Hello,

We sell kits to people who build their own long-range FPV drones, and we need a bare quadcopter frame for 8-inch (203 mm) propellers. The buyer adds motors, boards, cables, cameras and battery. We expect to sell about 400 a year as a middle-priced product.

It must take these parts:
- Motors with M3 holes on 16 or 19 mm circles, about 70 g each with propeller, up to 20 N of thrust each. Take-off mass is about 1.6 kg.
- A battery of up to 900 g, held by 20 mm straps, and an action camera of 160 g with the usual two-finger foot and M5 x 20 thumbscrew. Both must stay put at 5 g.
- Flight boards on 20 and 30.5 mm squares, or a 25.5 mm square turned 45°, with 30 mm of height.
- A video transmitter up to 36 x 36 mm, on 20, 25.5 or 30.5 mm squares.
- A flight camera 20 mm wide with M2 side screws, tilting 15 to 45°.
- A GPS module of 25 x 25 x 8 mm and 15 g. It should face the sky both in hover and in cruise at 30° nose down.
- A video antenna with a 4 to 4.5 mm stem, and a receiver's T antenna.

Propeller discs need 15 mm between them, and the flight camera should see no propeller in a 90° wide view. Without propellers the frame must fit a case of 370 x 350 x 90 mm and weigh no more than 320 g.

People fly in dry weather and land on grass, gravel and concrete, so no screw may touch flat ground. A broken arm must be changed in the field without lifting the boards.

We have routers, mills, lathes, a laser, a press brake and printers for rigid plastics, and stock metals, plastics and laminates. Suppliers do moulding, casting, die-cutting, extrusion, springs and anodising.

Regards

---

## What the flight loads come to

Four motors give 4 x 20 = 80 N. A 1.6 kg drone weighs 15.7 N, so full throttle is about 5 g. The battery then presses on its deck with 0.9 x 9.81 x 5 = 44 N, and the action camera on its mount with 7.8 N. The worst arm load is 20 N upward at the motor. Crashes have no figure, so arms must be cheap to change and soft pieces should take the knocks.

## Keeping propellers out of the picture

| Choice | Option | Result |
|---|---|---|
| Rotor layout | Square X at 218 mm pitch, centred on the boards | Camera at the same nose position has only 33° clear: loses |
| | **Wide layout, rotors set back** | 107° clear |
| Arms | One plate with four arms | One broken arm scraps the floor and lifts every board: loses |
| | **Four bolted arms** | Two screws free an arm |
| Arm sheet | Aluminium | 1.7 times the mass of carbon-epoxy; arms of it would bring the frame to about 364 g: loses |
| | Phenolic laminate | Strong enough, insulating, in stock; too flexible for the arms and the plates that grip them: loses there, kept for deck and camera plates |
| | **3K carbon-epoxy** | About seven times as stiff as phenolic; dearer, and conducts, so boards and motor wires are insulated from it |

The motors stand at x ±130, y -68 and 152, measured from the middle of the flight boards with y toward the tail. The discs clear each other by 220 - 203 = 17 mm lengthwise and 57 mm across. They pass about 6 mm from the deck's edge in plan.

The camera pivot is at y -98.5, 30.5 mm ahead of the front motors. The nearest disc edge lies 53.7° off its axis. The discs turn a little above the camera, so a tilt of 15° costs a degree or two of that; at 45° they lie further out.

The middle of the four rotors is at y 42, so the battery is centred there.

## Arms and their roots

Front arms point 16.5° forward of straight across, rear arms 43° aft. Each is 15 mm wide and 6 mm thick, and lies between a 3 mm bottom plate and a 2 mm clamp plate. Two M3 button screws come up from below into press nuts in the clamp plate.

The rear arm is the worst case in bending. At its outer screw the moment is 20 x 117 = 2,340 N·mm. The section beside the 3.2 mm hole has a modulus of 11.8 x 6²/6 = 71 mm³, giving 33 MPa against roughly 500 MPa for carbon-epoxy in bending. A 4 mm arm would see 74 MPa, so strength doesn't set the thickness.

Stiffness does. In phenolic, with E about 8 GPa, the 110.5 mm free length would bend 20 x 110.5³/(3 x 8,000 x 270) = 4.2 mm, before the root gives. That is 4.8 N/mm, and with 70 g on the tip it would ring near 40 Hz and probably upset the flight controller. Carbon-epoxy has about 56 GPa along its weave, so the arm bends 0.6 mm, which is 34 N/mm and near 110 Hz. At 4 mm thick it would bend 2 mm and ring near 60 Hz.

A sideways blow at the motor shears the rear root between its screws with 117/41 = 2.9 times its force. That stretch therefore has round 7.5 mm lightening holes with a web between them; a long slot would leave two slim strips to bend.

## Decks, boards and battery

Eight 43 mm standoffs carry the deck and leave 35 mm above the clamp plate. They are 5 mm across. Chamfers of only 0.1 mm leave about 10 mm² of end face on the plate, or 100 MPa at 1,000 N of screw load.

The deck is 2 mm thick. Taking the battery as a point load between standoff rows 122 mm apart, the moment at the end of the strap slots is 952 N·mm and the stress 43 MPa, against at least 100 MPa for phenolic in bending: enough even if the slot corners double it. On those two rows alone it would sag about 6 mm, more than the 5 mm of room above a 30 mm stack. The deck runs on over the outer rows and the battery spreads its load, so I expect about half of that; it is to be tested. Straps under the deck take about 2 mm more, which leaves no room: the deck must be 2.5 mm thick, which halves the sag.

The flight-board screws go in through a 42 mm wide window in the bottom plate. The transmitter bolts to that plate under a soft hood. Clamp and bottom plates conduct, so self-adhesive polyimide film 0.1 mm thick covers them under the boards, cut open for screws and windows.

## Cameras, GPS and antennas

Two 2 mm camera plates stand 26 mm apart in slots in floor and deck. Their shoulders are 0.04 mm higher than the standoffs, so the deck screws clamp them. Routing varies by more than that, so they must be trimmed to match. Soft 3 mm mounts narrow the gap to the camera's 20 mm.

The action camera's mount has three prongs and a captive M5 nut. The nut starts 16.2 mm from the thumbscrew's bearing face, leaving 3.8 mm of thread in it.

The GPS seat is the only hinge that belongs to the frame. Module and seat, about 21 g at 40 mm, need 0.021 x 9.81 x 5 x 0.04 = 0.04 N·m at 5 g. Two ears squeezed by 40 N each, with friction of 0.4 at 3 mm radius, hold about 0.1 N·m. That friction is an estimate to be tested.

## Soft pieces without a soft-filament printer

Mounts, hood and guards must stretch over posts and arm tips, so they are TPU. Our printers take only rigid plastics, so these pieces are moulded. They grip through 0.2 mm of interference, and sleeves and cored pockets have 0.5° of draft.

| Pieces | Material | Process and what it asks |
|---|---|---|
| Arms; bottom and clamp plates | 3K carbon-epoxy | Routed with the weave along each arm and the dust drawn off; corners as in the next row |
| Top and camera plates | Phenolic laminate | Routed; inside corners of 1.2 mm or more on outlines, small round reliefs at tab slots |
| Standoffs, nose spacer | Aluminium 6061-T6 | Turned, tapped M3 at both ends, anodised |
| Camera mounts, action camera mount, transmitter cradle, antenna holder, GPS seat, arm guards | TPU | Injection moulded; cored thick sections, slides for cross holes |
| Battery and belly pads | Foam | Die-cut, self-adhesive |

Bought parts are M2 and M3 screws, lock nuts, eight M3 press nuts and one M5 nut. The box also holds medium threadlocker, the film for under the boards and four woven sleeves for the motor wires.

## Where the wires run

Motor wires lie on the arms in their woven sleeves, which keep them off the carbon, and enter at the open sides. The battery lead rises through a rear deck window. The camera cable runs aft between the standoffs. The video antenna's lead lays into the slit of its tube, the GPS lead leaves by a window in the seat, and the T antenna threads through two arms behind the cradle.

## Building it and changing an arm

Press the nuts into the clamp plate, lay one arm on the floor, add the clamp plate and drive two screws. Slide in the other arms and screw on each before the next. Stick the film on the clamp and bottom plates before any board goes in. Then fit standoffs, camera cage, cradle, antenna holder with GPS seat, and the deck with its camera mount. Pads and guards go on last.

To change an arm, take off its guard and motor, undo two screws from below and slide it out. The clamp plate stays on the other three. Screws without lock nuts get threadlocker, and so do the motor screws, each time they are put back.

## Check against the brief

| Target | Verdict |
|---|---|
| 15 mm between discs | Met: 17 mm |
| 90° view without propellers | Met: 107° with the camera level, over 100° from 15 to 45° of tilt |
| Case 370 x 350 x 90 mm | Met: about 333 x 313 x 76 mm, GPS seat at its longest reach |
| 320 g | Not shown yet: an estimate of 298 g with screws and nuts, about 300 g with film and sleeves, is only 6% under; to be weighed before release. A thicker deck and arms would add about 21 g and use that up, so the 16 standoff screws must then be titanium, which saves about 5 g |
| 20 N per motor | Arm strength met: 33 MPa; plates round the roots to be tested |
| Battery at 5 g | Deck strength met: 43 of 100 MPa; strap grip to be tested |
| Action camera at 5 g | To be tested: hold of the thumbscrew |
| Board, motor and camera patterns | Met: holes on all the squares, slots for 16 to 19 mm circles, 20 mm between camera mounts, 36.6 mm transmitter pocket |
| 30 mm stack height | Met at rest: 35 mm; at 5 g it needs the thicker deck, sag to be tested |
| Camera tilt 15 to 45° | Room met: a 20 mm square body sweeps 14 mm about the pivot, and the nearest piece is 19 mm off; hold by screw friction to be tested |
| GPS facing the sky in hover and at 30° | Met by one setting: sloped 15° down aft, it is within 15° of level in both; friction to be tested |
| Antennas | Met: slit 3.6 mm tube opens for the stem, 4 mm holes take the T |
| Screws off flat ground | Met at rest: lowest screw end 1.4 mm up, 1.3 mm once 1.6 kg bends the arms; hard landings to be tested |
| Arm change without lifting boards | Met |
| Middle price | Not shown: tooling alone is about $160 a frame; piece costs must be worked out and the target price asked for |

Weak spots that stay open:

- **Arm stiffness.** The 110 Hz is a sum that leaves out the give of the roots, and a propeller at 6,600 rpm turns at the same rate: hover speed for a motor that peaks at 15,000 rpm, since √(15.7/80) = 44%. If that upsets the flight controller, 1.6 kg with four turning propellers could come down on someone. Before release the frame must prove steady in a tethered hover; if it doesn't, the arms must be 7 mm thick, which brings them near 140 Hz.
- **Tooling.** Seven moulds, with the other tools, are estimated at $65,000, or about $160 a frame over the first 400. A maker who can print TPU should print these shapes.
- **GPS seat.** Sloped more than 73° down aft, it reaches below the guards, so the frame must be lifted first.
- **Guards.** The two outer motor screws clamp 2 mm of soft TPU and must be 2 mm longer than the inner two. All four are set with threadlocker; the inner two bear on the arm itself. TPU creeps, so metal sleeves must carry the outer heads unless a test shows that the inner two hold alone.

design.py (build123d, millimetres) builds the pieces and their assembly, and ends with product, the parts list, where each made piece names the folder of its shop programs. Its other words: bodies: what moves as one, the first standing still; joins: how the copies of a body hold; joints: a tree, each at 0 in the pose drawn; holds_by: the pair that keeps a setting, or hand, or load; lifted: off the floor for this move; stops: copies that meet at the end of a range; order: each copy with the way it comes from, and how far; show: about six seconds of the product at work; carries: the load of its use; yearly: how many are made in a year; spec: the ratings, loads, sizes and flows of such a product; tools: tool points with their payload.

FILE: design.py
"""8-inch long-range FPV quadcopter frame, as the kit is sold: no motors, boards or cables.

x runs across, y from the nose to the tail, z up; the origin is on the floor under the flight stack.
"""

import math

from build123d import *


YEARLY = 400
CARBON = "3K twill carbon-epoxy sheet"  # the arms and the two plates that grip them
PHENOLIC = "phenolic laminate"
TPU = "TPU"  # 95 Shore A; the printer takes none, so mounts and guards are moulded and have no layer lines
ALUMINIUM, FOAM = "aluminium 6061-T6", "foam"  # firm closed-cell EVA

# Ratings of a finished build
THRUST_N, BATTERY_KG, BATTERY_Y, ACTION_CAMERA_KG, CRUISE_PITCH = 20, 0.9, 42, 0.16, 30
FULL_THROTTLE_G = 5  # four motors under a take-off mass of 1.6 kg

# Fasteners and fits
M2_HOLE, M3_HOLE, M5_HOLE = 2.2, 3.2, 5.2
SCREW_SIZES = {2: (3.8, 1.5, 0.4), 3: (5.5, 2.5, 0.5)}  # ISO 4762: head, key, pitch
LOCK_NUT_SIZES = {2: (4, 1.8, 2.8), 3: (5.5, 2.4, 4)}  # across flats, height of the hexagon, height over the nylon ring; M3 is ISO 10511
M5_NUT_AF, M5_NUT_H = 8, 4.7  # ISO 4032
BUTTON_HEAD, BUTTON_H, BUTTON_TOP, BUTTON_RIM, BUTTON_KEY = 5.7, 1.65, 2.6, 0.25, 2  # ISO 7380 M3
PRESS_NUT_D, PRESS_NUT_H = 7, 1.6
PRESS_NUT_SEAT, PRESS_NUT_KNURL, PRESS_NUT_SHANK = 4.2, 4.26, 1.8  # the knurl bites into a reamed seat and ends short of the arm
CORNER = 1.2  # smallest inside radius of a routed outline
LEAD_IN, CHAMFER = 0.4, 0.3
SQUEEZE = 0.2  # a TPU piece is this much tighter than what it grips
DRAFT = 0.5  # on sleeves and cored pockets; the tube has its own taper, and the other soft faces strip from the mould without

# Sheets and levels
BOTTOM_T, ARM_T, CLAMP_T, TOP_T, CHEEK_T = 3, 6, 2, 2, 2
PAD_T = 4  # the pads stand 1 proud of the screw heads
SOLE_T = 8  # the guards keep the screw heads 2 off the ground
STANDOFF_D, STANDOFF_L, SPACER_D = 5, 43, 5
POST_THREAD, POST_THREAD_L, POST_BORE = 3, 8, 2.5  # M3 at both ends of a through bore
SPACER_PLAIN = 3
POST_EDGE, POST_MOUTH = 0.1, 3.1  # small chamfers leave 10 mm2 of end face to bear on the plate
FLOOR_Z = SOLE_T
BOTTOM_Z = FLOOR_Z - BOTTOM_T
CLAMP_Z = FLOOR_Z + ARM_T
TOP_Z = FLOOR_Z + STANDOFF_L
DECK_Z = TOP_Z + TOP_T
NOSE_Y, TAIL_Y = -94.5, 152
NOSE_POST, FRONT_POST, MID_POST, TAIL_POST = (19.5, -90.5), (19.5, -50), (18, 72), (18, 148)

# Arms: u runs outward from the motor axis, v across
MOTOR_X = 130
FRONT_ARM = {"motor_y": -68, "sweep": -16.5, "screws": (-116, -88), "ear": -81.5, "blend": 8, "holes": 1}
REAR_ARM = {"motor_y": 152, "sweep": 43, "screws": (-158, -117), "ear": -110.5, "blend": 12, "holes": 2}
ARM_W, EAR_W, EAR_CHAMFER, EAR_R = 15, 15.6, 2.5, 2
ROOT_GAP, ROOT_R = 0.05, 1  # left and right roots butt on the centre line
FRONT_ROOT, REAR_ROOT = (10, 1), (5, -4)  # x where the front edge ends, v where the butt begins
ROOT_HOLE_D, ROOT_HOLE_U, ROOT_HOLE_PITCH = 7.5, 9, 14  # round holes between the screws; the webs beside them carry a sideways blow
ROOT_WALL, ROOT_LAND = 2.5, 5  # a window lightens the unloaded end, and ends this far inboard of the inner screw
MOTOR_PCD, MOTOR_RELIEF = (16, 19), 8  # M3 motor patterns 16 and 19
MOTOR_PAD = [(-14.5, ARM_W / 2, 9), (-9, 12.2, 1), (-4.5, 11.5, 1), (-2, 9.3, 2), (1.5, 9.3, 2), (4, 11.3, 1),
             (9, 11.9, 1), (11.5, 9.7, 3), (18, 7.2, 2), (24, 1.5, 1)]
TIP_WINDOW = [(8.3, 0, CORNER), (13, 3.8, CORNER), (19.5, 2, CORNER)]

# Board patterns: flight stack and video transmitter, squares of 20, 25.5 and 30.5
STACK_SMALL, STACK_MIDDLE, STACK_LARGE = 20, 25.5, 30.5
VTX_Y = 117  # middle of the transmitter bay and its holes

# Bottom and clamp plates
WAIST_X = 26
CLAMP_FRONT_Y, CLAMP_REAR_Y, CLAMP_BLEND = -38.5, 52, 12
BOTTOM_FRONT_BLEND, BOTTOM_REAR_BLEND = 7, 4
BOTTOM_NOSE = [(0, NOSE_Y), (21, NOSE_Y, 2), (23.3, -92, 2), (23.3, -86.5, 1), (20.5, -83.5, 2), (20.5, -67, 2), (23.5, -63.5, 1)]
BOTTOM_TAIL = [(22.5, 89, 1), (20, 93, 2), (20, 119, 2), (22, 123, 1), (22, TAIL_Y, 3), (13, TAIL_Y, 2), (6, 147, 3), (0, 147)]
BOTTOM_VENT_Y, BOTTOM_VENT_D = (99.5, 111.5), 5
BOTTOM_CHEVRON = [(0, 87, CORNER), (6, 83, CORNER), (6, 88, CORNER), (0, 92, CORNER)]
STACK_WINDOW_X = 21  # the screws of all three stack patterns go in through the window
STACK_WINDOW = [(0, -21, 10), (STACK_WINDOW_X, -26, 4), (STACK_WINDOW_X, 33, 4), (0, 23, 10)]
ROOT_WINDOW = [(0, 42, 2), (13, 54, 2), (13, 60, 2), (0, 60)]  # behind the rear roots
CAMERA_WINDOW = [(0, -90), (9.5, -90, 2), (9.5, -69, 2), (0, -65, 2)]
VTX_WINDOW = [(0, 116), (6, 116, 2), (6, 121, 2), (0, 129, 2)]  # cools the transmitter

# Top plate
TOP_OUTLINE = [(0, NOSE_Y), (21, NOSE_Y, 2), (23.3, -92, 2), (23.3, -85.5, 1), (20.8, -82.5, 2), (20.8, -56.5, 2), (23.3, -53.5, 1),
               (23.3, -47.5, 1), (20.8, -44.5, 2), (20.3, 65, 2), (22, 68, 1), (22, 74.5, 1), (19.5, 77.5, 2), (19.5, 117, 2),
               (21.5, 120, 1), (21.5, TAIL_Y, 3), (12, TAIL_Y, 2), (8, 146, 3), (0, 139.5, 5)]
CHEVRON_Y, CHEVRON_PITCH, CHEVRON_COUNT = -53, 11, 3
CHEVRON_X, CHEVRON_W, CHEVRON_SWEEP = 6.5, 4.4, 3
TOP_FRONT_HEX = [(0, -19.7, CORNER), (6.5, -16.7, CORNER), (6.5, -13, CORNER), (0, -9.7, CORNER)]
TOP_REAR_HEX = [(0, 101.5, CORNER), (6.5, 105, CORNER), (6.5, 110.5, CORNER), (0, 114, CORNER)]
LEAD_HOLE_Y, LEAD_HOLE_D = 124.5, 7
COVERED_WINDOWS = [[(0, -83), (7, -83, 2), (7, -67, 2), (0, -67)], [(0, 68), (9, 68, 2), (9, 79, 2), (0, 79)]]  # under clevis and pad
TIE_SLOT, TIE_SLOT_L, TIE_SLOT_ANGLE = (10.7, 144), 4.4, 35

# Openings that the top plate and the battery pad share
REAR_CHEVRON = [(0, 83.5, CORNER), (7, 88, CORNER), (7, 98, CORNER), (0, 93.5, CORNER)]
STRAP_SLOT = [(9.7, -6, CORNER), (9.7, 38, CORNER), (5.8, 40.5, CORNER), (5.8, -3.5, CORNER)]  # for 20 mm straps
STEP_SLOT = [(10.2, 47, CORNER), (10.2, 53, CORNER), (7.6, 55.5, CORNER), (7.6, 63.5, CORNER), (4.2, 64.5, CORNER), (4.2, 50.5, CORNER)]

# Pads
PAD_OUTLINE = [(0, -58), (15.5, -58, 1), (15.5, -48.5, 1), (19.7, -44, 1), (19.5, 62, 1), (14, 69, 1), (14, 75.5, 1), (18.4, 81, 1),
               (18.4, 113, 1), (13.5, 119.5, 1), (10.5, 119.5, 1), (7.4, 114, 1), (7.4, 103, 1), (0, 98, 1)]
PAD_WINDOW = [(0, -54.5, 1), (7.5, -51.5, 1), (7.5, -12.5, 1), (0, -9.5, 1)]
BELLY_X, BELLY_GAP, BELLY_BAR = 25, 3, (23, 31)  # two halves, one at each end of the stack window
BELLY_OUTLINE = [(0, BELLY_BAR[0]), (STACK_WINDOW_X, BELLY_BAR[0], 3), (STACK_WINDOW_X, BELLY_GAP, 1), (BELLY_X, BELLY_GAP, 1),
                 (BELLY_X, BELLY_BAR[1], 3), (0, BELLY_BAR[1])]

# Camera cage, in (y, z)
CAMERA_W = 20  # micro FPV camera
CAGE_X = 13
TAB_Y, TAB_L, TAB_PROUD = (-87.5, -73), 4, 1
TAB_PLAY, TAB_RELIEF = 0.1, 0.55  # each slot is this much longer and wider than its tab, with a round relief at each corner
CHIN_Y = NOSE_Y - 0.4
SHOULDER_Z = TOP_Z + 0.04  # the deck screws draw the deck down on the camera plates
CHEEK_OUTLINE = [(CHIN_Y, FLOOR_Z), (CHIN_Y, BOTTOM_Z), (-109.5, BOTTOM_Z, 1), (-118, 15.5, 1), (-117, 26.5, 1), (-107, 46.5, 1),
                 (-100.5, SHOULDER_Z, 1), (-58, SHOULDER_Z), (-58, 45, 1), (-72, 29.5, 3), (-72, 20, 3), (-63.5, 14, 1), (-63.5, FLOOR_Z)]
CHEEK_WINDOWS = [[(-85.5, 29.5, CORNER), (-77.5, 24, CORNER), (-81.5, 43, CORNER), (-88, 43, CORNER)],
                 [(-76.5, 36.5, CORNER), (-66, 44.5, CORNER), (-66, 47.5, CORNER), (-76.5, 47.5, CORNER)]]
SPACER_AT = (-109.5, 12.5)
CAMERA_AT = (-98.5, 31)
MOUNT_Y, MOUNT_H = -2, 9.4  # middle and height of the mount's window, about the camera's pivot
MOUNT_WINDOW = [(MOUNT_Y + side * y, side * z, CORNER) for side in (1, -1) for y, z in ((10, MOUNT_H / 2), (-5.8, MOUNT_H / 2))]
MOUNT_PAD_T = CAGE_X - CAMERA_W / 2  # the camera holds each pad against its plate
MOUNT_RIM, MOUNT_BEVEL, MOUNT_COUNTERBORE = 1, 0.8, 4
DIMPLE_Y, DIMPLE_D, DIMPLE_DEPTH = -5.5, 3, 0.6

# Action camera mount: three-prong GoPro clevis
CLEVIS_Y, CLEVIS_AXIS_H, CLEVIS_R, CLEVIS_CHAMFER = -75, 15, 7.5, 0.8
PRONG_MIDDLE, PRONG_GAP, PRONG_OUTER = 3, 3.2, 5.5
CLEVIS_X = PRONG_MIDDLE / 2 + PRONG_GAP + PRONG_OUTER
CLEVIS_FOOT, CLEVIS_FOOT_T = (24.6, 23), 3.6
CLEVIS_SCREWS, CLEVIS_LUG_R, CLEVIS_BLEND = (18.6, 24), 2.9, 2
PRONG_CORE = (2.2, 10, 8.5)  # the outer prongs are cored from below
CLEVIS_NUT_DEPTH = 4.2  # the nut is pressed into the left prong; a thumbscrew of 20 takes 4 of its thread

# Transmitter cradle, in plan
VTX_POCKET = 36.6  # for boards to 36 x 36 on any of the three patterns
CRADLE_H, CRADLE_ROOF_T, CRADLE_X = 20, 1.6, 20
CRADLE_WALL = CRADLE_X - VTX_POCKET / 2
CRADLE_FRONT_Y, CRADLE_REAR_Y = VTX_Y - CRADLE_X, VTX_Y + CRADLE_X
CRADLE_GATE_X = 12  # half the opening in the front and rear walls
SIDE_Y, SIDE_RAKE, SILL_T = (105, 131.5), 2.5, 2.4  # the opening in each side wall
SLEEVE_D, SLEEVE_BORE = 8.6, STANDOFF_D - SQUEEZE
CRADLE_ROOF = [(0, 103.5), (4, 103, 2), (11, CRADLE_FRONT_Y, 1), (CRADLE_X, CRADLE_FRONT_Y), (CRADLE_X, SIDE_Y[0]), (18, SIDE_Y[0]),
               (14.5, 108, 1), (14.5, 127, 1), (18, SIDE_Y[1]), (CRADLE_X, SIDE_Y[1]), (CRADLE_X, TAIL_POST[1]), (14, TAIL_POST[1]),
               (7, 137.5, 3), (0, 135.5, 3)]
CRADLE_WINDOW = [(0, 110.5), (5.5, 110.5, 2), (8.5, 114, 2), (8.5, 124.5, 2), (5.5, 128, 2), (0, 128)]
CRADLE_FOOT, CRADLE_FOOT_R, CRADLE_FOOT_T, CRADLE_NECK = (17, 88.5), 3.4, 3.4, 5
FORK_X, FORK_ROOT_W, FORK_TIP_W, FORK_H = 22.6, 8, 5.5, 6.4
FORK_TIES = [(19.5, 156.5), (19.5, 167.5)]
FORK_HOLE_Y, FORK_HOLE_D = 181.5, 4  # takes the T antenna of a 915 MHz receiver
FORK_CHANNEL, FORK_WALL = (153.5, 177.5), 1.5  # cored from below

# Antenna holder
HOLDER_Z = FLOOR_Z + CRADLE_H
HOLDER_H = TOP_Z - HOLDER_Z
WEB_T, ARCH_X, ARCH_H, ARCH_R = 2, 13, 13, 2
SHELF_T = 3
RIB_X, RIB_T, RIB_L = 2.6, 1.6, 7  # two ribs under the shelf
TUBE_Y, TUBE_LEAN, TUBE_L = 11.5, 20, 24  # behind the tail standoffs
TUBE_D, TUBE_TIP_D = 10, 9.2
TUBE_BORE = 3.6  # opens at its slit, and grips an antenna's stem of 4 to 4.5
TUBE_FLARE_D, TUBE_FLARE_H, TUBE_FLARE_R = 15.6, 4, 8
TUBE_SLIT = 1.4  # down the back, to lay in the antenna's lead
TUBE_PLACE = Location((0, TUBE_Y, HOLDER_H), (-TUBE_LEAN, 0, 0))
SHELF_OUTLINE = [(TAIL_POST[0], 0), (TAIL_POST[0], 4), (12.5, 5, 3), (7, TUBE_Y)]
LUG_T, LUG_R, LUG_ROOT_H = 3, 4.2, 17

# GPS seat
PIVOT_Y, PIVOT_Z = 160, 43.5
GPS_W, GPS_L, GPS_H = 28, 34, 10.5
GPS_POCKET = 25 - SQUEEZE  # grips a module of 25 x 25 x 8 on all four sides
GPS_WALL = (GPS_W - GPS_POCKET) / 2
GPS_STOP_X, GPS_STOP_H = 8, 4  # two ribs end the module's room and leave the rest to its plug
GPS_TIE = (4, 1.6)  # two slots for a tie round a smaller module
GPS_VENT_D = 15  # in the floor, to push the module out
GPS_PIVOT = (-15.5, -13.5)  # ahead of the front wall and under the floor
GPS_SLOPE = 54
GPS_WINDOW = (10, 5.5)
GPS_LIP, GPS_LIP_L = 0.6, 10  # a lip on each side wall presses the module down
GPS_EAR_T = 3  # the seat tilts: an M3 screw and a lock nut squeeze each ear against its lug
GPS_RANGE = (-61.5, 64)  # from the bottom plate's tail up to where the front wall meets the antenna tube

# Arm guard, in the arm's u and v
GUARD_LIP_H, GUARD_TOE_U, GUARD_BEVEL = 4.6, 27.5, 1.2
SOLE_OUTLINE = [(-11, 2.7, 1.5), (-4, 2.7, 2), (-2, 6, 2), (3.6, 11.8, 1.5), (10, 12.3, 1.5), (20.5, 8.2, 1.5), (GUARD_TOE_U, 1.8, 1.5)]
SOLE_PROFILE = [(10.5, -SOLE_T), (12.5, 1.5 - SOLE_T), (19, 1.5 - SOLE_T), (GUARD_TOE_U, -2)]  # a step and a ramp up to the toe, in (u, z)
SOLE_WALL = 1.2  # cored from below, round the bosses of the motor screws
SOLE_CORE = [(-9.8, 1.5), (-3.2, 1.5), (-1, 5.3), (1.8, 8.2), (1.8, 4), (4, 1.8), (7.3, 1.8), (10.6, 5.1), (10.6, 10.7), (20, 7.1), (22.5, 4.8)]
CAP_U, CAP_HOLLOW_U, CAP_HOLLOW_R = 18.3, 20.3, 17
STUD_H = 1.5  # a stud on the sole fills the arm's tip window
HEAD_GRIP = SCREW_SIZES[3][0] - SQUEEZE  # two pockets in the sole grip the heads of the outer motor screws
HEAD_SEAT_T = 2  # those heads clamp the pockets' floors to the arm; their screws are this much longer than the inner two

BASE = (Align.CENTER, Align.CENTER, Align.MIN)
FROM_BELOW = Plane.XY.rotated((0, 180, 0))


def outline(corners):
    """A sketch through corners (x, y) or (x, y, radius)."""
    points = [c[:2] for c in corners]
    turn = sum(a[0] * b[1] - a[1] * b[0] for a, b in zip(points, points[1:] + points[:1]))
    with BuildSketch(mode=Mode.PRIVATE) as shape:
        Polygon(*(points if turn > 0 else points[::-1]), align=None)
        for x, y, radius in (c for c in corners if len(c) == 3):
            fillet(shape.vertices().sort_by_distance((x, y, 0))[0], radius)
    return shape.sketch


def flipped(corners):
    """The same corners on the other side of the centre line x = 0."""
    return [(-c[0], *c[1:]) for c in corners]


def symmetric(half):
    """The whole outline from its right half; a plain point on the centre line is no corner."""
    half = [c for c in half if c[0] or len(c) == 3]
    return half + flipped([c for c in half if c[0]])[::-1]


def along_arm(half):
    """The whole outline from the half that lies at +v."""
    return [(c[1], c[0], *c[2:]) for c in symmetric([(c[1], c[0], *c[2:]) for c in half])]


def both_sides(*points):
    return [(side * x, y) for x, y in points for side in (1, -1)]


def tangent(point, centre, radius, side):
    """Where a line from the point touches the circle."""
    dx, dy = point[0] - centre[0], point[1] - centre[1]
    a = math.atan2(dy, dx) + side * math.acos(radius / math.hypot(dx, dy))
    return centre[0] + radius * math.cos(a), centre[1] + radius * math.sin(a)


def on_arm(arm, u, v=0):
    """Where a point of the right arm lies in plan."""
    a = math.radians(arm["sweep"])
    return MOTOR_X + u * math.cos(a) - v * math.sin(a), arm["motor_y"] + u * math.sin(a) + v * math.cos(a)


def u_at(arm, x, v):
    """How far along the right arm its line v crosses a given x."""
    a = math.radians(arm["sweep"])
    return (x - MOTOR_X + v * math.sin(a)) / math.cos(a)


def x_at(arm, y, v):
    """The x at which the right arm's line v crosses a given y."""
    a = math.radians(arm["sweep"])
    return on_arm(arm, (y - arm["motor_y"] - v * math.cos(a)) / math.sin(a), v)[0]


def ear(arm, x_front, r_front, x_rear, r_rear):
    """The corners of a plate's ear along an arm, from its front root round to its rear root."""
    v, end, c = EAR_W / 2, arm["ear"], EAR_CHAMFER
    tip = [(end - c, -v), (end, c - v), (end, v - c), (end - c, v)]
    return [(*on_arm(arm, u_at(arm, x_front, -v), -v), r_front), *[(*on_arm(arm, *p), EAR_R) for p in tip],
            (*on_arm(arm, u_at(arm, x_rear, v), v), r_rear)]


POSTS = both_sides(NOSE_POST, FRONT_POST, MID_POST, TAIL_POST)
ARM_SCREWS = both_sides(*[on_arm(arm, u) for arm in (FRONT_ARM, REAR_ARM) for u in arm["screws"]])
TAB_SLOTS = both_sides(*[(CAGE_X + CHEEK_T / 2, y) for y in TAB_Y])
DECK_OPENINGS = [symmetric(REAR_CHEVRON), STRAP_SLOT, flipped(STRAP_SLOT), STEP_SLOT, flipped(STEP_SLOT)]
CLEVIS_HOLES = both_sides(*[(CLEVIS_SCREWS[0] / 2, CLEVIS_Y + end * CLEVIS_SCREWS[1] / 2) for end in (-1, 1)])


def tab_slots():
    """Slots for the tabs of the camera plates, relieved for their square corners."""
    width, length = CHEEK_T + TAB_PLAY, TAB_L + TAB_PLAY
    with BuildSketch(mode=Mode.PRIVATE) as slots:
        with Locations(*TAB_SLOTS):
            Rectangle(width, length)
            with GridLocations(width, length - 2 * TAB_RELIEF, 2, 2):
                Circle(TAB_RELIEF)
    return slots.sketch


def make_bottom_plate():
    half = [*BOTTOM_NOSE, *ear(FRONT_ARM, BOTTOM_NOSE[-1][0], BOTTOM_FRONT_BLEND, WAIST_X, FRONT_ARM["blend"]),
            *ear(REAR_ARM, WAIST_X, REAR_ARM["blend"], BOTTOM_TAIL[0][0], BOTTOM_REAR_BLEND), *BOTTOM_TAIL]
    with BuildPart() as plate:
        extrude(outline(symmetric(half)), BOTTOM_T)
        for opening in (*[outline(symmetric(w)) for w in (BOTTOM_CHEVRON, STACK_WINDOW, ROOT_WINDOW, CAMERA_WINDOW, VTX_WINDOW)], tab_slots()):
            extrude(opening, BOTTOM_T, mode=Mode.SUBTRACT)
        with Locations(*POSTS, *ARM_SCREWS):
            Hole(M3_HOLE / 2)
        with Locations(*both_sides(CRADLE_FOOT)):
            Hole(M2_HOLE / 2)
        with Locations(*[(0, y) for y in BOTTOM_VENT_Y]):
            Hole(BOTTOM_VENT_D / 2)
        for side, d in ((STACK_SMALL, M2_HOLE), (STACK_MIDDLE, M2_HOLE), (STACK_LARGE, M3_HOLE)):
            with Locations((0, VTX_Y)), GridLocations(side, side, 2, 2):
                Hole(d / 2)
    return plate.part


def make_clamp_plate():
    half = [*ear(FRONT_ARM, x_at(FRONT_ARM, CLAMP_FRONT_Y, -EAR_W / 2), CLAMP_BLEND, WAIST_X, FRONT_ARM["blend"]),
            *ear(REAR_ARM, WAIST_X, REAR_ARM["blend"], x_at(REAR_ARM, CLAMP_REAR_Y, EAR_W / 2), CLAMP_BLEND)]
    with BuildPart() as plate:
        extrude(outline(symmetric(half)), CLAMP_T)
        with GridLocations(STACK_LARGE, STACK_LARGE, 2, 2):
            Hole(M3_HOLE / 2)
        with GridLocations(STACK_SMALL, STACK_SMALL, 2, 2):
            Hole(M2_HOLE / 2)
        with PolarLocations(STACK_MIDDLE / math.sqrt(2), 4):
            Hole(M3_HOLE / 2)
        with Locations((0, 0, CLAMP_T)), Locations(*ARM_SCREWS):
            CounterSinkHole(PRESS_NUT_SEAT / 2, PRESS_NUT_SEAT / 2 + CHAMFER, counter_sink_angle=90)
    return plate.part


def make_top_plate():
    chevrons = [[(0, y, CORNER), (CHEVRON_X, y + CHEVRON_SWEEP, CORNER), (CHEVRON_X, y + CHEVRON_SWEEP + CHEVRON_W, CORNER), (0, y + CHEVRON_W, CORNER)]
                for y in (CHEVRON_Y + k * CHEVRON_PITCH for k in range(CHEVRON_COUNT))]
    with BuildPart() as plate:
        extrude(outline(symmetric(TOP_OUTLINE)), TOP_T)
        windows = map(symmetric, (*chevrons, TOP_FRONT_HEX, TOP_REAR_HEX, *COVERED_WINDOWS))
        for opening in (*map(outline, (*windows, *DECK_OPENINGS)), tab_slots()):
            extrude(opening, TOP_T, mode=Mode.SUBTRACT)
        with BuildSketch():
            for side in (1, -1):
                with Locations((side * TIE_SLOT[0], TIE_SLOT[1])):
                    SlotOverall(TIE_SLOT_L, M2_HOLE, rotation=90 - side * TIE_SLOT_ANGLE)
        extrude(amount=TOP_T, mode=Mode.SUBTRACT)
        with Locations(*POSTS):
            Hole(M3_HOLE / 2)
        with Locations(*CLEVIS_HOLES):
            Hole(M2_HOLE / 2)
        with Locations((0, LEAD_HOLE_Y)):
            Hole(LEAD_HOLE_D / 2)
    return plate.part


def motor_slots(width, count=4, start=45):
    """Radial slots that take both motor patterns."""
    with BuildSketch(mode=Mode.PRIVATE) as slots:
        with PolarLocations(sum(MOTOR_PCD) / 4, count, start, 90 * count):
            SlotCenterToCenter((MOTOR_PCD[1] - MOTOR_PCD[0]) / 2, width)
    return slots.sketch


def outer_motor_slots(width):
    """The two slots toward the arm's tip."""
    return motor_slots(width, 2, -45)


def routed_arm(arm, corner_x, butt_v):
    """An arm about its motor axis."""
    v, inner = ARM_W / 2, arm["screws"][0]
    root = [(u_at(arm, x, across), across, ROOT_R) for x, across in ((corner_x, -v), (ROOT_GAP, butt_v), (ROOT_GAP, v))]
    with BuildPart() as bar:
        extrude(outline([*root, *along_arm(MOTOR_PAD)]), ARM_T)
        extrude(motor_slots(M3_HOLE), ARM_T, mode=Mode.SUBTRACT)
        extrude(outline(along_arm(TIP_WINDOW)), ARM_T, mode=Mode.SUBTRACT)
        Hole(MOTOR_RELIEF / 2)
        with Locations(*[(u, 0) for u in arm["screws"]]):
            Hole(M3_HOLE / 2)
        with Locations(*[(inner + ROOT_HOLE_U + k * ROOT_HOLE_PITCH, 0) for k in range(arm["holes"])]):
            Hole(ROOT_HOLE_D / 2)
        with BuildSketch():
            add(outline([*[c[:2] for c in root], *along_arm([(inner - ROOT_LAND + ROOT_WALL, v)])]))
            offset(amount=-ROOT_WALL - CORNER)
            offset(amount=CORNER)
        extrude(amount=ARM_T, mode=Mode.SUBTRACT)
    return bar.part


def make_front_arm():
    return routed_arm(FRONT_ARM, *FRONT_ROOT)


def make_rear_arm():
    return routed_arm(REAR_ARM, *REAR_ROOT)


def make_camera_plate():
    """Lies flat: its x is the frame's y, its y the frame's z."""
    with BuildPart() as plate:
        with BuildSketch():
            add(outline(CHEEK_OUTLINE))
            for y in TAB_Y:
                for root, tip in ((FLOOR_Z, BOTTOM_Z), (SHOULDER_Z, DECK_Z + TAB_PROUD)):
                    with Locations((y, (root + tip) / 2)):
                        Rectangle(TAB_L, abs(tip - root))
                    with Locations(*[(y + end * (TAB_L / 2 + CORNER), root) for end in (-1, 1)]):
                        Circle(CORNER, mode=Mode.SUBTRACT)
            with Locations((CHIN_Y + CORNER, FLOOR_Z)):
                Circle(CORNER, mode=Mode.SUBTRACT)
        extrude(amount=CHEEK_T)
        tips = [e for e in plate.edges().filter_by(Axis.Z) if e.center().X > NOSE_Y and not FLOOR_Z - 1 < e.center().Y < TOP_Z + 1]
        chamfer(tips, LEAD_IN)
        for window in (*[outline(w) for w in CHEEK_WINDOWS], Pos(*CAMERA_AT) * outline(MOUNT_WINDOW)):
            extrude(window, CHEEK_T, mode=Mode.SUBTRACT)
        with Locations(SPACER_AT):
            Hole(M3_HOLE / 2)
    return plate.part


def threaded_post(diameter, length):
    with BuildPart() as post:
        Cylinder(diameter / 2, length, align=BASE)
        chamfer(post.edges().filter_by(GeomType.CIRCLE), POST_EDGE)
        Hole(POST_BORE / 2)
        with Locations(Plane.XY.offset(length), FROM_BELOW):
            CounterSinkHole(POST_THREAD / 2, POST_MOUTH / 2, POST_THREAD_L, 90)
    return post.part


def make_standoff():
    return threaded_post(STANDOFF_D, STANDOFF_L)


def make_nose_spacer():
    return threaded_post(SPACER_D, 2 * CAGE_X)


def make_battery_pad():
    with BuildPart() as pad:
        extrude(outline(symmetric(PAD_OUTLINE)), PAD_T)
        for opening in (symmetric(PAD_WINDOW), *DECK_OPENINGS):
            extrude(outline(opening), PAD_T, mode=Mode.SUBTRACT)
    return pad.part


def make_belly_pad():
    with BuildPart() as pad:
        extrude(outline(symmetric(BELLY_OUTLINE)), PAD_T)
    return pad.part


def make_action_camera_mount():
    with BuildPart() as mount:
        with BuildSketch(Plane.YZ):
            with Locations((0, CLEVIS_AXIS_H)):
                Circle(CLEVIS_R)
            Rectangle(2 * CLEVIS_R, CLEVIS_AXIS_H, align=(Align.CENTER, Align.MIN))
        extrude(amount=CLEVIS_X, both=True)
        cheeks = mount.faces().filter_by(Axis.X)
        chamfer([e for f in cheeks for e in f.edges() if e.center().Z > 0], CLEVIS_CHAMFER)
        with GridLocations(PRONG_MIDDLE + PRONG_GAP, 0, 2, 1):
            Box(PRONG_GAP, 2 * CLEVIS_R, CLEVIS_AXIS_H + CLEVIS_R, align=BASE, mode=Mode.SUBTRACT)
        with BuildSketch() as foot:
            Rectangle(*CLEVIS_FOOT)
            with GridLocations(*CLEVIS_SCREWS, 2, 2):
                Circle(CLEVIS_LUG_R)
            fillet([v for v in foot.vertices() if abs(v.X) < CLEVIS_SCREWS[0] / 2], CLEVIS_BLEND)
            with GridLocations(*CLEVIS_SCREWS, 2, 2):
                Circle(M2_HOLE / 2, mode=Mode.SUBTRACT)
        extrude(amount=CLEVIS_FOOT_T)
        with BuildSketch(), GridLocations(2 * CLEVIS_X - PRONG_OUTER, 0, 2, 1):
            Rectangle(*PRONG_CORE[:2])
        extrude(amount=PRONG_CORE[2], taper=DRAFT, mode=Mode.SUBTRACT)
        with Locations(Plane.YZ), Locations((0, CLEVIS_AXIS_H)):
            Hole(M5_HOLE / 2)
        with BuildSketch(Plane.YZ.offset(-CLEVIS_X)), Locations((0, CLEVIS_AXIS_H)):
            RegularPolygon((M5_NUT_AF - SQUEEZE) / 2, 6, major_radius=False, rotation=30)
        extrude(amount=CLEVIS_NUT_DEPTH, mode=Mode.SUBTRACT)
    return mount.part


def make_camera_mount_right():
    """Stands on the face that meets the camera, about the camera's pivot; its plug is squeezed into the plate's window."""
    with BuildPart() as mount:
        with BuildSketch():
            add(outline(MOUNT_WINDOW))
            offset(amount=MOUNT_RIM)
        extrude(amount=MOUNT_PAD_T)
        chamfer(mount.edges().group_by(Axis.Z)[0], MOUNT_BEVEL)
        with BuildSketch(Plane.XY.offset(MOUNT_PAD_T)):
            add(outline(MOUNT_WINDOW))
            offset(amount=SQUEEZE)
        extrude(amount=CHEEK_T)
        chamfer(mount.edges().group_by(Axis.Z)[-1], LEAD_IN)
        with Locations((0, 0, MOUNT_PAD_T + CHEEK_T)):
            CounterBoreHole(M2_HOLE / 2, MOUNT_COUNTERBORE / 2, CHEEK_T)
            with Locations((DIMPLE_Y, 0)):
                Hole(DIMPLE_D / 2, DIMPLE_DEPTH)
    return mount.part


def make_camera_mount_left():
    with BuildPart() as mount:
        add(mirror(make_camera_mount_right(), Plane.YZ, mode=Mode.PRIVATE))
    return mount.part


def sleeve_radius(height):
    """The wide end of a drafted sleeve."""
    return SLEEVE_D / 2 + height * math.tan(math.radians(DRAFT))


def fork_inside(y):
    """The x of an antenna arm's inner flank."""
    return FORK_X - FORK_ROOT_W + (FORK_ROOT_W - FORK_TIP_W) * (y - TAIL_POST[1]) / (FORK_HOLE_Y + FORK_H / 2 - TAIL_POST[1])


def make_transmitter_cradle():
    """In the frame's plan, with z = 0 on the bottom plate."""
    post_y, fork_end, under = TAIL_POST[1], FORK_HOLE_Y + FORK_H / 2, CRADLE_H - CRADLE_ROOF_T
    with BuildPart() as cradle:
        # Side wall with its opening, and the wings of the front and rear walls
        with BuildSketch(Plane.YZ.offset(CRADLE_X)):
            add(outline([(CRADLE_FRONT_Y, 0), (post_y, 0), (post_y, under), (SIDE_Y[1], under), (SIDE_Y[1], SILL_T),
                         (SIDE_Y[0] + SIDE_RAKE, SILL_T), (SIDE_Y[0], under), (CRADLE_FRONT_Y, under)]))
        extrude(amount=-CRADLE_WALL)
        for y in (CRADLE_FRONT_Y, CRADLE_REAR_Y - CRADLE_WALL):
            with Locations((CRADLE_GATE_X, y)):
                Box(CRADLE_X - CRADLE_GATE_X, CRADLE_WALL, under, align=Align.MIN)
        # Foot
        with BuildSketch():
            with Locations((CRADLE_X, CRADLE_FRONT_Y)):
                Rectangle(CRADLE_NECK, CRADLE_FRONT_Y - CRADLE_FOOT[1], align=Align.MAX)
            with Locations(CRADLE_FOOT):
                Circle(CRADLE_FOOT_R)
                Circle(M2_HOLE / 2, mode=Mode.SUBTRACT)
        extrude(amount=CRADLE_FOOT_T)
        # Antenna arm
        with BuildSketch(Plane.YZ.offset(FORK_X)), Locations((FORK_HOLE_Y, FORK_H / 2)):
            Circle(FORK_H / 2)
            Rectangle(FORK_HOLE_Y - post_y, FORK_H, align=(Align.MAX, Align.CENTER))
            Circle(FORK_HOLE_D / 2, mode=Mode.SUBTRACT)
        extrude(amount=-FORK_ROOT_W)
        flank = [(fork_inside(post_y), post_y), (fork_inside(fork_end), fork_end), (fork_inside(post_y), fork_end)]
        extrude(outline(flank), FORK_H, mode=Mode.SUBTRACT)
        channel = [*[(FORK_X - FORK_WALL, y) for y in FORK_CHANNEL], *[(fork_inside(y) + FORK_WALL, y) for y in FORK_CHANNEL[::-1]]]
        extrude(outline(channel), FORK_H - FORK_WALL, taper=DRAFT, mode=Mode.SUBTRACT)
        with Locations(*FORK_TIES):
            Hole(M2_HOLE / 2)
        with Locations(TAIL_POST):
            Cone(sleeve_radius(CRADLE_H), SLEEVE_D / 2, CRADLE_H, align=BASE)
        mirror(about=Plane.YZ)
        # Roof
        with BuildSketch(Plane.XY.offset(CRADLE_H)):
            add(outline(symmetric(CRADLE_ROOF)))
            add(outline(symmetric(CRADLE_WINDOW)), mode=Mode.SUBTRACT)
        extrude(amount=-CRADLE_ROOF_T)
        with Locations(FROM_BELOW), Locations(*both_sides(TAIL_POST)):
            CounterSinkHole(SLEEVE_BORE / 2, SLEEVE_BORE / 2 + LEAD_IN, CRADLE_H, 90)
    return cradle.part


def make_antenna_holder():
    """About the middle between the tail standoffs, with z = 0 on the cradle; its sleeves grip them, and the deck squeezes their ends."""
    post_x, post_y = TAIL_POST
    pivot, low, high = (PIVOT_Y - post_y, PIVOT_Z - HOLDER_Z), (0, HOLDER_H - LUG_ROOT_H), (0, HOLDER_H)
    under, sleeve_h = HOLDER_H - SHELF_T, HOLDER_H + SQUEEZE
    shelf = Plane.XY.offset(under)
    flare, sunk = TUBE_FLARE_D / 2, 2 * SHELF_T
    with BuildPart() as holder:
        # Tube, flared into the shelf
        with BuildSketch(Plane(TUBE_PLACE * Rot(90, 0, 0))):
            add(outline([(0, -sunk), (flare, -sunk), (flare, 0), (TUBE_D / 2, TUBE_FLARE_H, TUBE_FLARE_R), (TUBE_TIP_D / 2, TUBE_L), (0, TUBE_L)]))
        revolve(axis=TUBE_PLACE.z_axis)
        split(bisect_by=shelf)
        # Shelf and arched web between the sleeves
        with BuildSketch(shelf):
            add(outline(symmetric(SHELF_OUTLINE)))
        extrude(amount=SHELF_T)
        with BuildSketch(Plane.XZ):
            add(outline(symmetric([(0, ARCH_H, ARCH_R), (ARCH_X, 0), (post_x, 0), (post_x, HOLDER_H)])))
        extrude(amount=-WEB_T)
        for x in (RIB_X, -RIB_X - RIB_T):
            with BuildSketch(Plane.YZ.offset(x)):
                add(outline([(WEB_T, under - RIB_L), (WEB_T + RIB_L, under), (WEB_T, under)]))
            extrude(amount=RIB_T)
        # Lugs for the GPS seat
        for x in (GPS_W / 2, -GPS_W / 2 - LUG_T):
            with BuildSketch(Plane.YZ.offset(x)):
                add(outline([low, tangent(low, pivot, LUG_R, 1), tangent(high, pivot, LUG_R, -1), high]))
                with Locations(pivot):
                    Circle(LUG_R)
                    Circle(M3_HOLE / 2, mode=Mode.SUBTRACT)
            extrude(amount=LUG_T)
        with Locations(*both_sides((post_x, 0))):
            Cone(SLEEVE_D / 2, sleeve_radius(sleeve_h), sleeve_h, align=BASE)
        with Locations(FROM_BELOW), Locations(*both_sides((post_x, 0))):
            CounterSinkHole(SLEEVE_BORE / 2, SLEEVE_BORE / 2 + LEAD_IN, sleeve_h, 90)
        with Locations(TUBE_PLACE * Pos(0, 0, TUBE_L)):
            CounterSinkHole(TUBE_BORE / 2, TUBE_BORE / 2 + 2 * LEAD_IN, TUBE_L + sunk, 90)
            Box(TUBE_SLIT, TUBE_FLARE_D, TUBE_L + sunk, align=(Align.CENTER, Align.MIN, Align.MAX), mode=Mode.SUBTRACT)
    return holder.part


def make_gps_seat():
    """Stands on the floor of its pocket: y runs down the slope from the front wall."""
    module_y = GPS_L - GPS_WALL - GPS_POCKET / 2
    with BuildPart() as seat:
        with Locations((0, GPS_L / 2)):
            Box(GPS_W, GPS_L, GPS_H, align=BASE)
            with Locations((0, 0, GPS_WALL)):
                Box(GPS_POCKET, GPS_L - 2 * GPS_WALL, GPS_H, align=BASE, mode=Mode.SUBTRACT)
        with Locations((0, 0, GPS_H - GPS_WALL - GPS_WINDOW[1] / 2)):
            Box(GPS_WINDOW[0], 3 * GPS_WALL, GPS_WINDOW[1], mode=Mode.SUBTRACT)
        with Locations(*both_sides((GPS_STOP_X, 0))):
            Box(GPS_WALL, module_y - GPS_POCKET / 2, GPS_WALL + GPS_STOP_H, align=(Align.CENTER, Align.MIN, Align.MIN))
        with Locations((0, module_y)):
            Hole(GPS_VENT_D / 2)
            with GridLocations(0, GPS_POCKET - GPS_TIE[1], 1, 2):
                Box(*GPS_TIE, GPS_WALL, align=BASE, mode=Mode.SUBTRACT)
        with BuildSketch(Plane.XZ.offset(-module_y)):
            wall = GPS_POCKET / 2
            lip = [(wall, GPS_H), (wall - GPS_LIP, GPS_H - GPS_LIP), (wall, GPS_H - 2 * GPS_LIP)]
            add([outline(lip), outline(flipped(lip))])
        extrude(amount=GPS_LIP_L / 2, both=True)
        # Two ears reach forward to the pivot
        for x in (GPS_W / 2 - GPS_EAR_T, -GPS_W / 2):
            with BuildSketch(Plane.YZ.offset(x)):
                add(outline([(GPS_L, 0), (0, 0), tangent((0, 0), GPS_PIVOT, LUG_R, 1), tangent((GPS_L, 0), GPS_PIVOT, LUG_R, -1)]))
                with Locations(GPS_PIVOT):
                    Circle(LUG_R)
                    Circle(M3_HOLE / 2, mode=Mode.SUBTRACT)
            extrude(amount=GPS_EAR_T)
    return seat.part


def make_arm_guard():
    """About the motor axis, with z = 0 under the arm; the cap is stretched over the arm's tip."""
    underside, lip_z = Pos(0, 0, -SOLE_T), ARM_T - SQUEEZE
    with BuildPart() as guard:
        extrude(underside * outline(along_arm(SOLE_OUTLINE)), SOLE_T + ARM_T + GUARD_LIP_H)
        chamfer(guard.edges().group_by(Axis.Z)[-1], GUARD_BEVEL)
        # Only the toe cap stands above the sole, hollowed round the motor
        with BuildSketch():
            with Locations((CAP_U, 0)):
                Rectangle(2 * CAP_U, 2 * CAP_U, align=(Align.MAX, Align.CENTER))
            with Locations((CAP_HOLLOW_U - CAP_HOLLOW_R, 0)):
                Circle(CAP_HOLLOW_R)
        extrude(amount=ARM_T + GUARD_LIP_H, mode=Mode.SUBTRACT)
        # The arm's tip is pinched between the sole and the cap's lip
        extrude(outline(along_arm(MOTOR_PAD[1:])), lip_z, mode=Mode.SUBTRACT)
        lip = guard.edges().filter_by(GeomType.CIRCLE).filter_by_position(Axis.Z, lip_z - SQUEEZE, ARM_T).sort_by(SortBy.RADIUS)[-1]
        chamfer(lip, LEAD_IN)
        with BuildSketch():
            add(outline(along_arm(TIP_WINDOW)))
            offset(amount=SQUEEZE / 2)
        extrude(amount=STUD_H)
        chamfer(guard.edges().filter_by_position(Axis.Z, STUD_H - SQUEEZE, STUD_H + SQUEEZE), LEAD_IN)
        # Underside
        with BuildSketch(Plane.XZ):
            add(outline([*SOLE_PROFILE, (GUARD_TOE_U, -SOLE_T)]))
        extrude(amount=CAP_U, both=True, mode=Mode.SUBTRACT)
        extrude(underside * outline(along_arm(SOLE_CORE)), SOLE_T - SOLE_WALL, taper=DRAFT, mode=Mode.SUBTRACT)
        extrude(underside * outer_motor_slots(HEAD_GRIP), SOLE_T - HEAD_SEAT_T, mode=Mode.SUBTRACT)
        extrude(outer_motor_slots(M3_HOLE), -HEAD_SEAT_T, mode=Mode.SUBTRACT)
    return guard.part


def socket_screw(d, length):
    """ISO 4762."""
    head, key, pitch = SCREW_SIZES[d]
    with BuildPart() as screw:
        Cylinder(head / 2, d, align=BASE)
        Cylinder(d / 2, length, align=(Align.CENTER, Align.CENTER, Align.MAX))
        rims = screw.edges().filter_by(GeomType.CIRCLE).sort_by(Axis.Z)
        chamfer([rims[0], rims[-1]], pitch / 2)
        with BuildSketch(Plane.XY.offset(d)):
            RegularPolygon(key / 2, 6, major_radius=False)
        extrude(amount=-0.55 * d, mode=Mode.SUBTRACT)
    return screw.part


def button_screw(length):
    """ISO 7380 M3."""
    d, pitch = 3, SCREW_SIZES[3][2]
    with BuildPart() as screw:
        with BuildSketch(Plane.XZ):
            with BuildLine():
                Polyline((BUTTON_TOP / 2, BUTTON_H), (0, BUTTON_H), (0, 0), (BUTTON_HEAD / 2, 0), (BUTTON_HEAD / 2, BUTTON_RIM))
                RadiusArc((BUTTON_TOP / 2, BUTTON_H), (BUTTON_HEAD / 2, BUTTON_RIM), d)
            make_face()
        revolve(axis=Axis.Z)
        Cylinder(d / 2, length, align=(Align.CENTER, Align.CENTER, Align.MAX))
        chamfer(screw.edges().sort_by(Axis.Z)[0], pitch / 2)
        with BuildSketch(Plane.XY.offset(BUTTON_H)):
            RegularPolygon(BUTTON_KEY / 2, 6, major_radius=False)
        extrude(amount=-0.4 * d, mode=Mode.SUBTRACT)
    return screw.part


def lock_nut(d):
    """With the collar of its nylon ring."""
    flats, height, collar = LOCK_NUT_SIZES[d]
    with BuildPart() as nut:
        with BuildSketch():
            RegularPolygon(flats / 2, 6, major_radius=False)
        extrude(amount=height)
        Cylinder(flats / 2 - 0.1, collar, align=BASE)
        Hole(d / 2)
    return nut.part


def make_clevis_nut():
    """ISO 4032 M5."""
    with BuildPart() as nut:
        with BuildSketch():
            RegularPolygon(M5_NUT_AF / 2, 6, major_radius=False)
        extrude(amount=M5_NUT_H)
        Hole(5 / 2)
    return nut.part


def make_press_nut():
    with BuildPart() as nut:
        Cylinder(PRESS_NUT_D / 2, PRESS_NUT_H, align=BASE)
        Cylinder(PRESS_NUT_KNURL / 2, PRESS_NUT_SHANK, align=(Align.CENTER, Align.CENTER, Align.MAX))
        rims = nut.edges().filter_by(GeomType.CIRCLE).sort_by(Axis.Z)
        chamfer([rims[0], rims[-1]], CHAMFER)
        Hole(3 / 2)
    return nut.part


def motor_seat(arm, side):
    """The underside of an arm at its motor axis, with x pointing outward."""
    return Location((side * MOTOR_X, arm["motor_y"], FLOOR_Z), (0, 0, 90 - side * (90 - arm["sweep"])))


def arm_places(arm):
    """A left arm is a right arm turned over."""
    return [motor_seat(arm, 1), motor_seat(arm, -1) * Location((0, 0, ARM_T), (180, 0, 0))]


def across(x, y, z):
    """A place on a cross axis, with z pointing away from the centre line."""
    return Location((x, y, z), (0, math.copysign(90, x), 0))

if __name__ == "__main__":
    front_arm, rear_arm, camera_plate = make_front_arm(), make_rear_arm(), make_camera_plate()
    standoff, guard, press_nut, belly_pad = make_standoff(), make_arm_guard(), make_press_nut(), make_belly_pad()
    m3x8, m3x12, m2x10 = socket_screw(3, 8), socket_screw(3, 12), socket_screw(2, 10)
    arm_screw, m2_nut, m3_nut = button_screw(12), lock_nut(2), lock_nut(3)
    DOWN, UPRIGHT = (180, 0, 0), (90, 90, 0)
    assembly = Compound(children=[
        Location((0, 0, BOTTOM_Z)) * make_bottom_plate(),  # Bottom plate-1
        *[place * front_arm for place in arm_places(FRONT_ARM)],  # Front arm
        *[place * rear_arm for place in arm_places(REAR_ARM)],  # Rear arm
        Location((0, 0, CLAMP_Z)) * make_clamp_plate(),  # Clamp plate-1
        *[Location((x, y, CLAMP_Z + CLAMP_T)) * press_nut for x, y in ARM_SCREWS],  # Press nut
        *[Location((x, y, BOTTOM_Z), DOWN) * arm_screw for x, y in ARM_SCREWS],  # Arm screw
        *[Location((x, y, FLOOR_Z)) * standoff for x, y in POSTS],  # Standoff
        *[Location((x, y, BOTTOM_Z), DOWN) * m3x8 for x, y in POSTS],  # Bottom screw
        *[Location((x, 0, 0), UPRIGHT) * camera_plate for x in (CAGE_X, -CAGE_X - CHEEK_T)],  # Camera plate
        Location((CAMERA_W / 2, *CAMERA_AT), UPRIGHT) * make_camera_mount_right(),  # Camera mount right-1
        Location((-CAMERA_W / 2, *CAMERA_AT), (90, -90, 0)) * make_camera_mount_left(),  # Camera mount left-1
        Location((-CAGE_X, *SPACER_AT), (0, 90, 0)) * make_nose_spacer(),  # Nose spacer-1
        *[across(side * (CAGE_X + CHEEK_T), *SPACER_AT) * m3x8 for side in (1, -1)],  # Spacer screw
        Location((0, 0, FLOOR_Z)) * make_transmitter_cradle(),  # Transmitter cradle-1
        *[Location((x, y, FLOOR_Z + CRADLE_FOOT_T)) * m2x10 for x, y in both_sides(CRADLE_FOOT)],  # Cradle screw
        *[Location((x, y, BOTTOM_Z), DOWN) * m2_nut for x, y in both_sides(CRADLE_FOOT)],  # Cradle nut
        Location((0, TAIL_POST[1], HOLDER_Z)) * make_antenna_holder(),  # Antenna holder-1
        Location((0, PIVOT_Y, PIVOT_Z), (-GPS_SLOPE, 0, 0)) * Pos(0, -GPS_PIVOT[0], -GPS_PIVOT[1]) * make_gps_seat(),  # GPS seat-1
        *[across(side * (GPS_W / 2 + LUG_T), PIVOT_Y, PIVOT_Z) * m3x12 for side in (1, -1)],  # Pivot screw
        *[across(side * (GPS_W / 2 - GPS_EAR_T), PIVOT_Y, PIVOT_Z) * Rot(*DOWN) * m3_nut for side in (1, -1)],  # Pivot nut
        Location((0, 0, TOP_Z)) * make_top_plate(),  # Top plate-1
        Location((0, CLEVIS_Y, DECK_Z)) * make_action_camera_mount(),  # Action camera mount-1
        across(CLEVIS_NUT_DEPTH - CLEVIS_X, CLEVIS_Y, DECK_Z + CLEVIS_AXIS_H) * make_clevis_nut(),  # Clevis nut-1
        *[Location((x, y, DECK_Z + CLEVIS_FOOT_T)) * m2x10 for x, y in CLEVIS_HOLES],  # Mount screw
        *[Location((x, y, TOP_Z), DOWN) * m2_nut for x, y in CLEVIS_HOLES],  # Mount nut
        *[Location((x, y, DECK_Z)) * m3x8 for x, y in POSTS],  # Deck screw
        Location((0, 0, DECK_Z)) * make_battery_pad(),  # Battery pad-1
        *[Location((0, 0, BOTTOM_Z - PAD_T), (0, 0, turn)) * belly_pad for turn in (0, 180)],  # Belly pad
        *[motor_seat(arm, side) * guard for arm in (FRONT_ARM, REAR_ARM) for side in (1, -1)],  # Arm guard
    ])


def copies(piece, count):
    return [f"{piece}-{k + 1}" for k in range(count)]


def made(name, material, finish):
    return {name: {"folder": name.lower().replace(" ", "_"), "material": material, "finish": finish}}


def put(names, way, travel):
    return {"put": names, "from": way, "travel": travel}


UP, UNDER, RIGHT, LEFT = [0, 0, 1], [0, 0, -1], [1, 0, 0], [-1, 0, 0]
CARBON_LOOK, TPU_LOOK, PAD_LOOK, BLACK_STEEL = "#55535f plastic", "#3f3e4a plastic", "#36333b rubber", "blackened steel"
ARM_NAMES = copies("Front arm", 2) + copies("Rear arm", 2)
ROOT_SCREWS = [[f"Arm screw-{k}", f"Arm screw-{k + 2}"] for k in (1, 2, 5, 6)]
SEATS = [motor_seat(arm, side) for arm in (FRONT_ARM, REAR_ARM) for side in (1, -1)]
PRESS_NUT = {"bought": "knurled press nut M3, flange 7 x 1.6", "material": "stainless steel 304", "finish": "stainless steel",
             "threads": [{"male": False, "d": 3, "pitch": 0.5, "from": [0, 0, -PRESS_NUT_SHANK], "to": [0, 0, PRESS_NUT_H]}]}
M2_LOCK_NUT = {"bought": "nylon-insert lock nut M2, 4 x 2.8", "material": "mild steel S235", "finish": BLACK_STEEL,
               "threads": [{"male": False, "d": 2, "pitch": 0.4, "from": [0, 0, 0], "to": [0, 0, LOCK_NUT_SIZES[2][1]]}]}
BATTERY_AT, CLEVIS_AT = [0, BATTERY_Y, DECK_Z + PAD_T], [0, CLEVIS_Y, DECK_Z + CLEVIS_AXIS_H]

product = {
    "name": "8-inch FPV drone frame",
    "yearly": YEARLY,
    "pieces": {
        **made("Bottom plate", CARBON, CARBON_LOOK),
        **made("Clamp plate", CARBON, CARBON_LOOK),
        **made("Top plate", PHENOLIC, CARBON_LOOK),
        **made("Front arm", CARBON, CARBON_LOOK),
        **made("Rear arm", CARBON, CARBON_LOOK),
        **made("Camera plate", PHENOLIC, CARBON_LOOK),
        **made("Standoff", ALUMINIUM, "#c8202a anodised"),
        **made("Nose spacer", ALUMINIUM, "#26252c anodised"),
        **made("Battery pad", FOAM, PAD_LOOK),
        **made("Belly pad", FOAM, PAD_LOOK),
        **made("Action camera mount", TPU, TPU_LOOK),
        **made("Camera mount right", TPU, TPU_LOOK),
        **made("Camera mount left", TPU, TPU_LOOK),
        **made("Transmitter cradle", TPU, TPU_LOOK),
        **made("Antenna holder", TPU, TPU_LOOK),
        **made("GPS seat", TPU, TPU_LOOK),
        **made("Arm guard", TPU, TPU_LOOK),
        "Press nut": PRESS_NUT,
        "Cradle nut": M2_LOCK_NUT,  # under the bottom plate
        # Screws that go into press nuts, standoffs, the spacer and the buyer's motors are set with medium threadlocker.
        # The box holds it, with film and sleeves that keep boards and motor wires off the carbon
        "Arm screw": {"bought": "ISO7380 M3x12", "finish": BLACK_STEEL},  # button heads
        "Bottom screw": {"bought": "ISO4762 M3x8", "finish": BLACK_STEEL},
        "Deck screw": {"bought": "ISO4762 M3x8", "finish": BLACK_STEEL},
        "Spacer screw": {"bought": "ISO4762 M3x8", "finish": BLACK_STEEL},
        "Cradle screw": {"bought": "ISO4762 M2x10", "finish": BLACK_STEEL},
        "Pivot screw": {"bought": "ISO4762 M3x12", "finish": BLACK_STEEL},
        "Mount screw": {"bought": "ISO4762 M2x10", "finish": BLACK_STEEL},
        "Pivot nut": {"bought": "ISO10511 M3", "finish": BLACK_STEEL},
        "Mount nut": M2_LOCK_NUT,
        "Clevis nut": {"bought": "ISO4032 M5", "finish": BLACK_STEEL},  # for the camera's own thumbscrew
    },
    "bodies": {"frame": ["Bottom plate-1"], "gps": ["GPS seat-1"]},
    "joins": [
        *[[nut, "Clamp plate-1", "press"] for nut in copies("Press nut", 8)],
        # The TPU pieces hold by their stretch
        ["Camera mount right-1", "Camera plate-1", "press"],
        ["Camera mount left-1", "Camera plate-2", "press"],
        *[[sleeved, post, "press"] for sleeved in ("Transmitter cradle-1", "Antenna holder-1") for post in copies("Standoff", 8)[-2:]],
        *[[guard, arm, "press"] for guard, arm in zip(copies("Arm guard", 4), ARM_NAMES)],
        ["Clevis nut-1", "Action camera mount-1", "press"],
        # The pads are self-adhesive
        ["Battery pad-1", "Top plate-1", "glue"],
        *[[pad, "Bottom plate-1", "glue"] for pad in copies("Belly pad", 2)],
    ],
    # Friction keeps the seat's angle; more than 19 degrees down, it reaches below the guards.
    "joints": [{"name": "gps tilt", "type": "hinge", "on": "frame", "moves": "gps", "at": [0, PIVOT_Y, PIVOT_Z], "axis": RIGHT,
                "range": GPS_RANGE, "lifted": True, "holds_by": ["Antenna holder-1", "GPS seat-1"]}],
    "stops": [{"joint": "gps tilt", "at": GPS_RANGE[0], "between": ["GPS seat-1", "Bottom plate-1"]},
              {"joint": "gps tilt", "at": GPS_RANGE[1], "between": ["GPS seat-1", "Antenna holder-1"]}],
    "order": [
        {"put": ["Bottom plate-1"]},
        {"group": "clamp", "steps": [{"put": ["Clamp plate-1"]}, put(copies("Press nut", 8), UP, 10)]},
        put(ARM_NAMES[:1], UP, 20),
        put(["@clamp"], UP, 20),
        put(ROOT_SCREWS[0], UNDER, 20),
        # The other arms slide in between the plates, and each arm and standoff is screwed on before the next is taken
        *[step for arm, seat, screws in list(zip(ARM_NAMES, SEATS, ROOT_SCREWS))[1:]
          for step in (put([arm], list(seat.x_axis.direction), 80), put(screws, UNDER, 20))],
        *[step for post, screw in zip(copies("Standoff", 8), copies("Bottom screw", 8)) for step in (put([post], UP, 20), put([screw], UNDER, 15))],
        {"group": "right cheek", "steps": [{"put": ["Camera plate-1"]}, put(["Camera mount right-1"], LEFT, 10)]},
        {"group": "left cheek", "steps": [{"put": ["Camera plate-2"]}, put(["Camera mount left-1"], RIGHT, 10)]},
        {"group": "cage", "steps": [{"put": ["Nose spacer-1"]}, put(["@right cheek"], RIGHT, 15), put(["Spacer screw-1"], RIGHT, 15),
                                    put(["@left cheek"], LEFT, 15), put(["Spacer screw-2"], LEFT, 15)]},
        put(["@cage"], UP, 55),
        put(["Transmitter cradle-1"], UP, 55),
        put(copies("Cradle screw", 2), UP, 15),
        put(copies("Cradle nut", 2), UNDER, 10),
        {"group": "tail", "steps": [{"put": ["Antenna holder-1"]}, put(["GPS seat-1"], [0, 1, 0], 20),
                                    put(["Pivot screw-1"], RIGHT, 15), put(["Pivot screw-2"], LEFT, 15),
                                    {"put": ["Pivot nut-1"], "path": [[-7, 0, 0], [0, 0, -30]]},
                                    {"put": ["Pivot nut-2"], "path": [[7, 0, 0], [0, 0, -30]]}]},
        put(["@tail"], UP, 50),
        {"group": "clevis", "steps": [{"put": ["Action camera mount-1"]}, put(["Clevis nut-1"], LEFT, 10)]},
        {"group": "deck", "steps": [{"put": ["Top plate-1"]}, put(["@clevis"], UP, 10),
                                    put(copies("Mount screw", 4), UP, 25), put(copies("Mount nut", 4), UNDER, 10)]},
        put(["@deck"], UP, 30),
        put(copies("Deck screw", 8), UP, 15),
        put(["Battery pad-1"], UP, 25),
        put(copies("Belly pad", 2), UNDER, 10),
        *[put([guard], list(seat.x_axis.direction), 40) for guard, seat in zip(copies("Arm guard", 4), SEATS)],
    ],
    "show": [{"move": {"gps tilt": GPS_RANGE[1]}, "seconds": 2}, {"move": {"gps tilt": GPS_SLOPE - CRUISE_PITCH}, "seconds": 2},
             {"move": {"gps tilt": 0}, "seconds": 2}],
    # The kit has no electrics and no drives: motors, boards, cables and battery are the buyer's.
    "tools": [{"on": "Battery pad-1", "at": BATTERY_AT, "payload_kg": BATTERY_KG},
              {"on": "Action camera mount-1", "at": CLEVIS_AT, "payload_kg": ACTION_CAMERA_KG}],
    "carries": [{"on": ["Battery pad-1"], "newtons": 9.81 * BATTERY_KG}, {"on": ["Action camera mount-1"], "newtons": 9.81 * ACTION_CAMERA_KG}],
    "spec": {
        "grams": 298,
        "mates": [["Clamp plate-1", f"holes {STACK_LARGE}"], ["Clamp plate-1", f"holes {STACK_SMALL}"],
                  *[["Bottom plate-1", f"holes {side}"] for side in (STACK_SMALL, STACK_MIDDLE, STACK_LARGE)]],
        "loads": [*[{"on": arm, "newtons": THRUST_N, "way": UP, "at": list(seat.position + Vector(0, 0, ARM_T))} for arm, seat in zip(ARM_NAMES, SEATS)],
                  {"on": "Top plate-1", "newtons": 9.81 * FULL_THROTTLE_G * BATTERY_KG, "way": UNDER, "at": [0, BATTERY_Y, DECK_Z]},
                  {"on": "Action camera mount-1", "newtons": 9.81 * FULL_THROTTLE_G * ACTION_CAMERA_KG, "way": UNDER, "at": CLEVIS_AT}],
    },
}
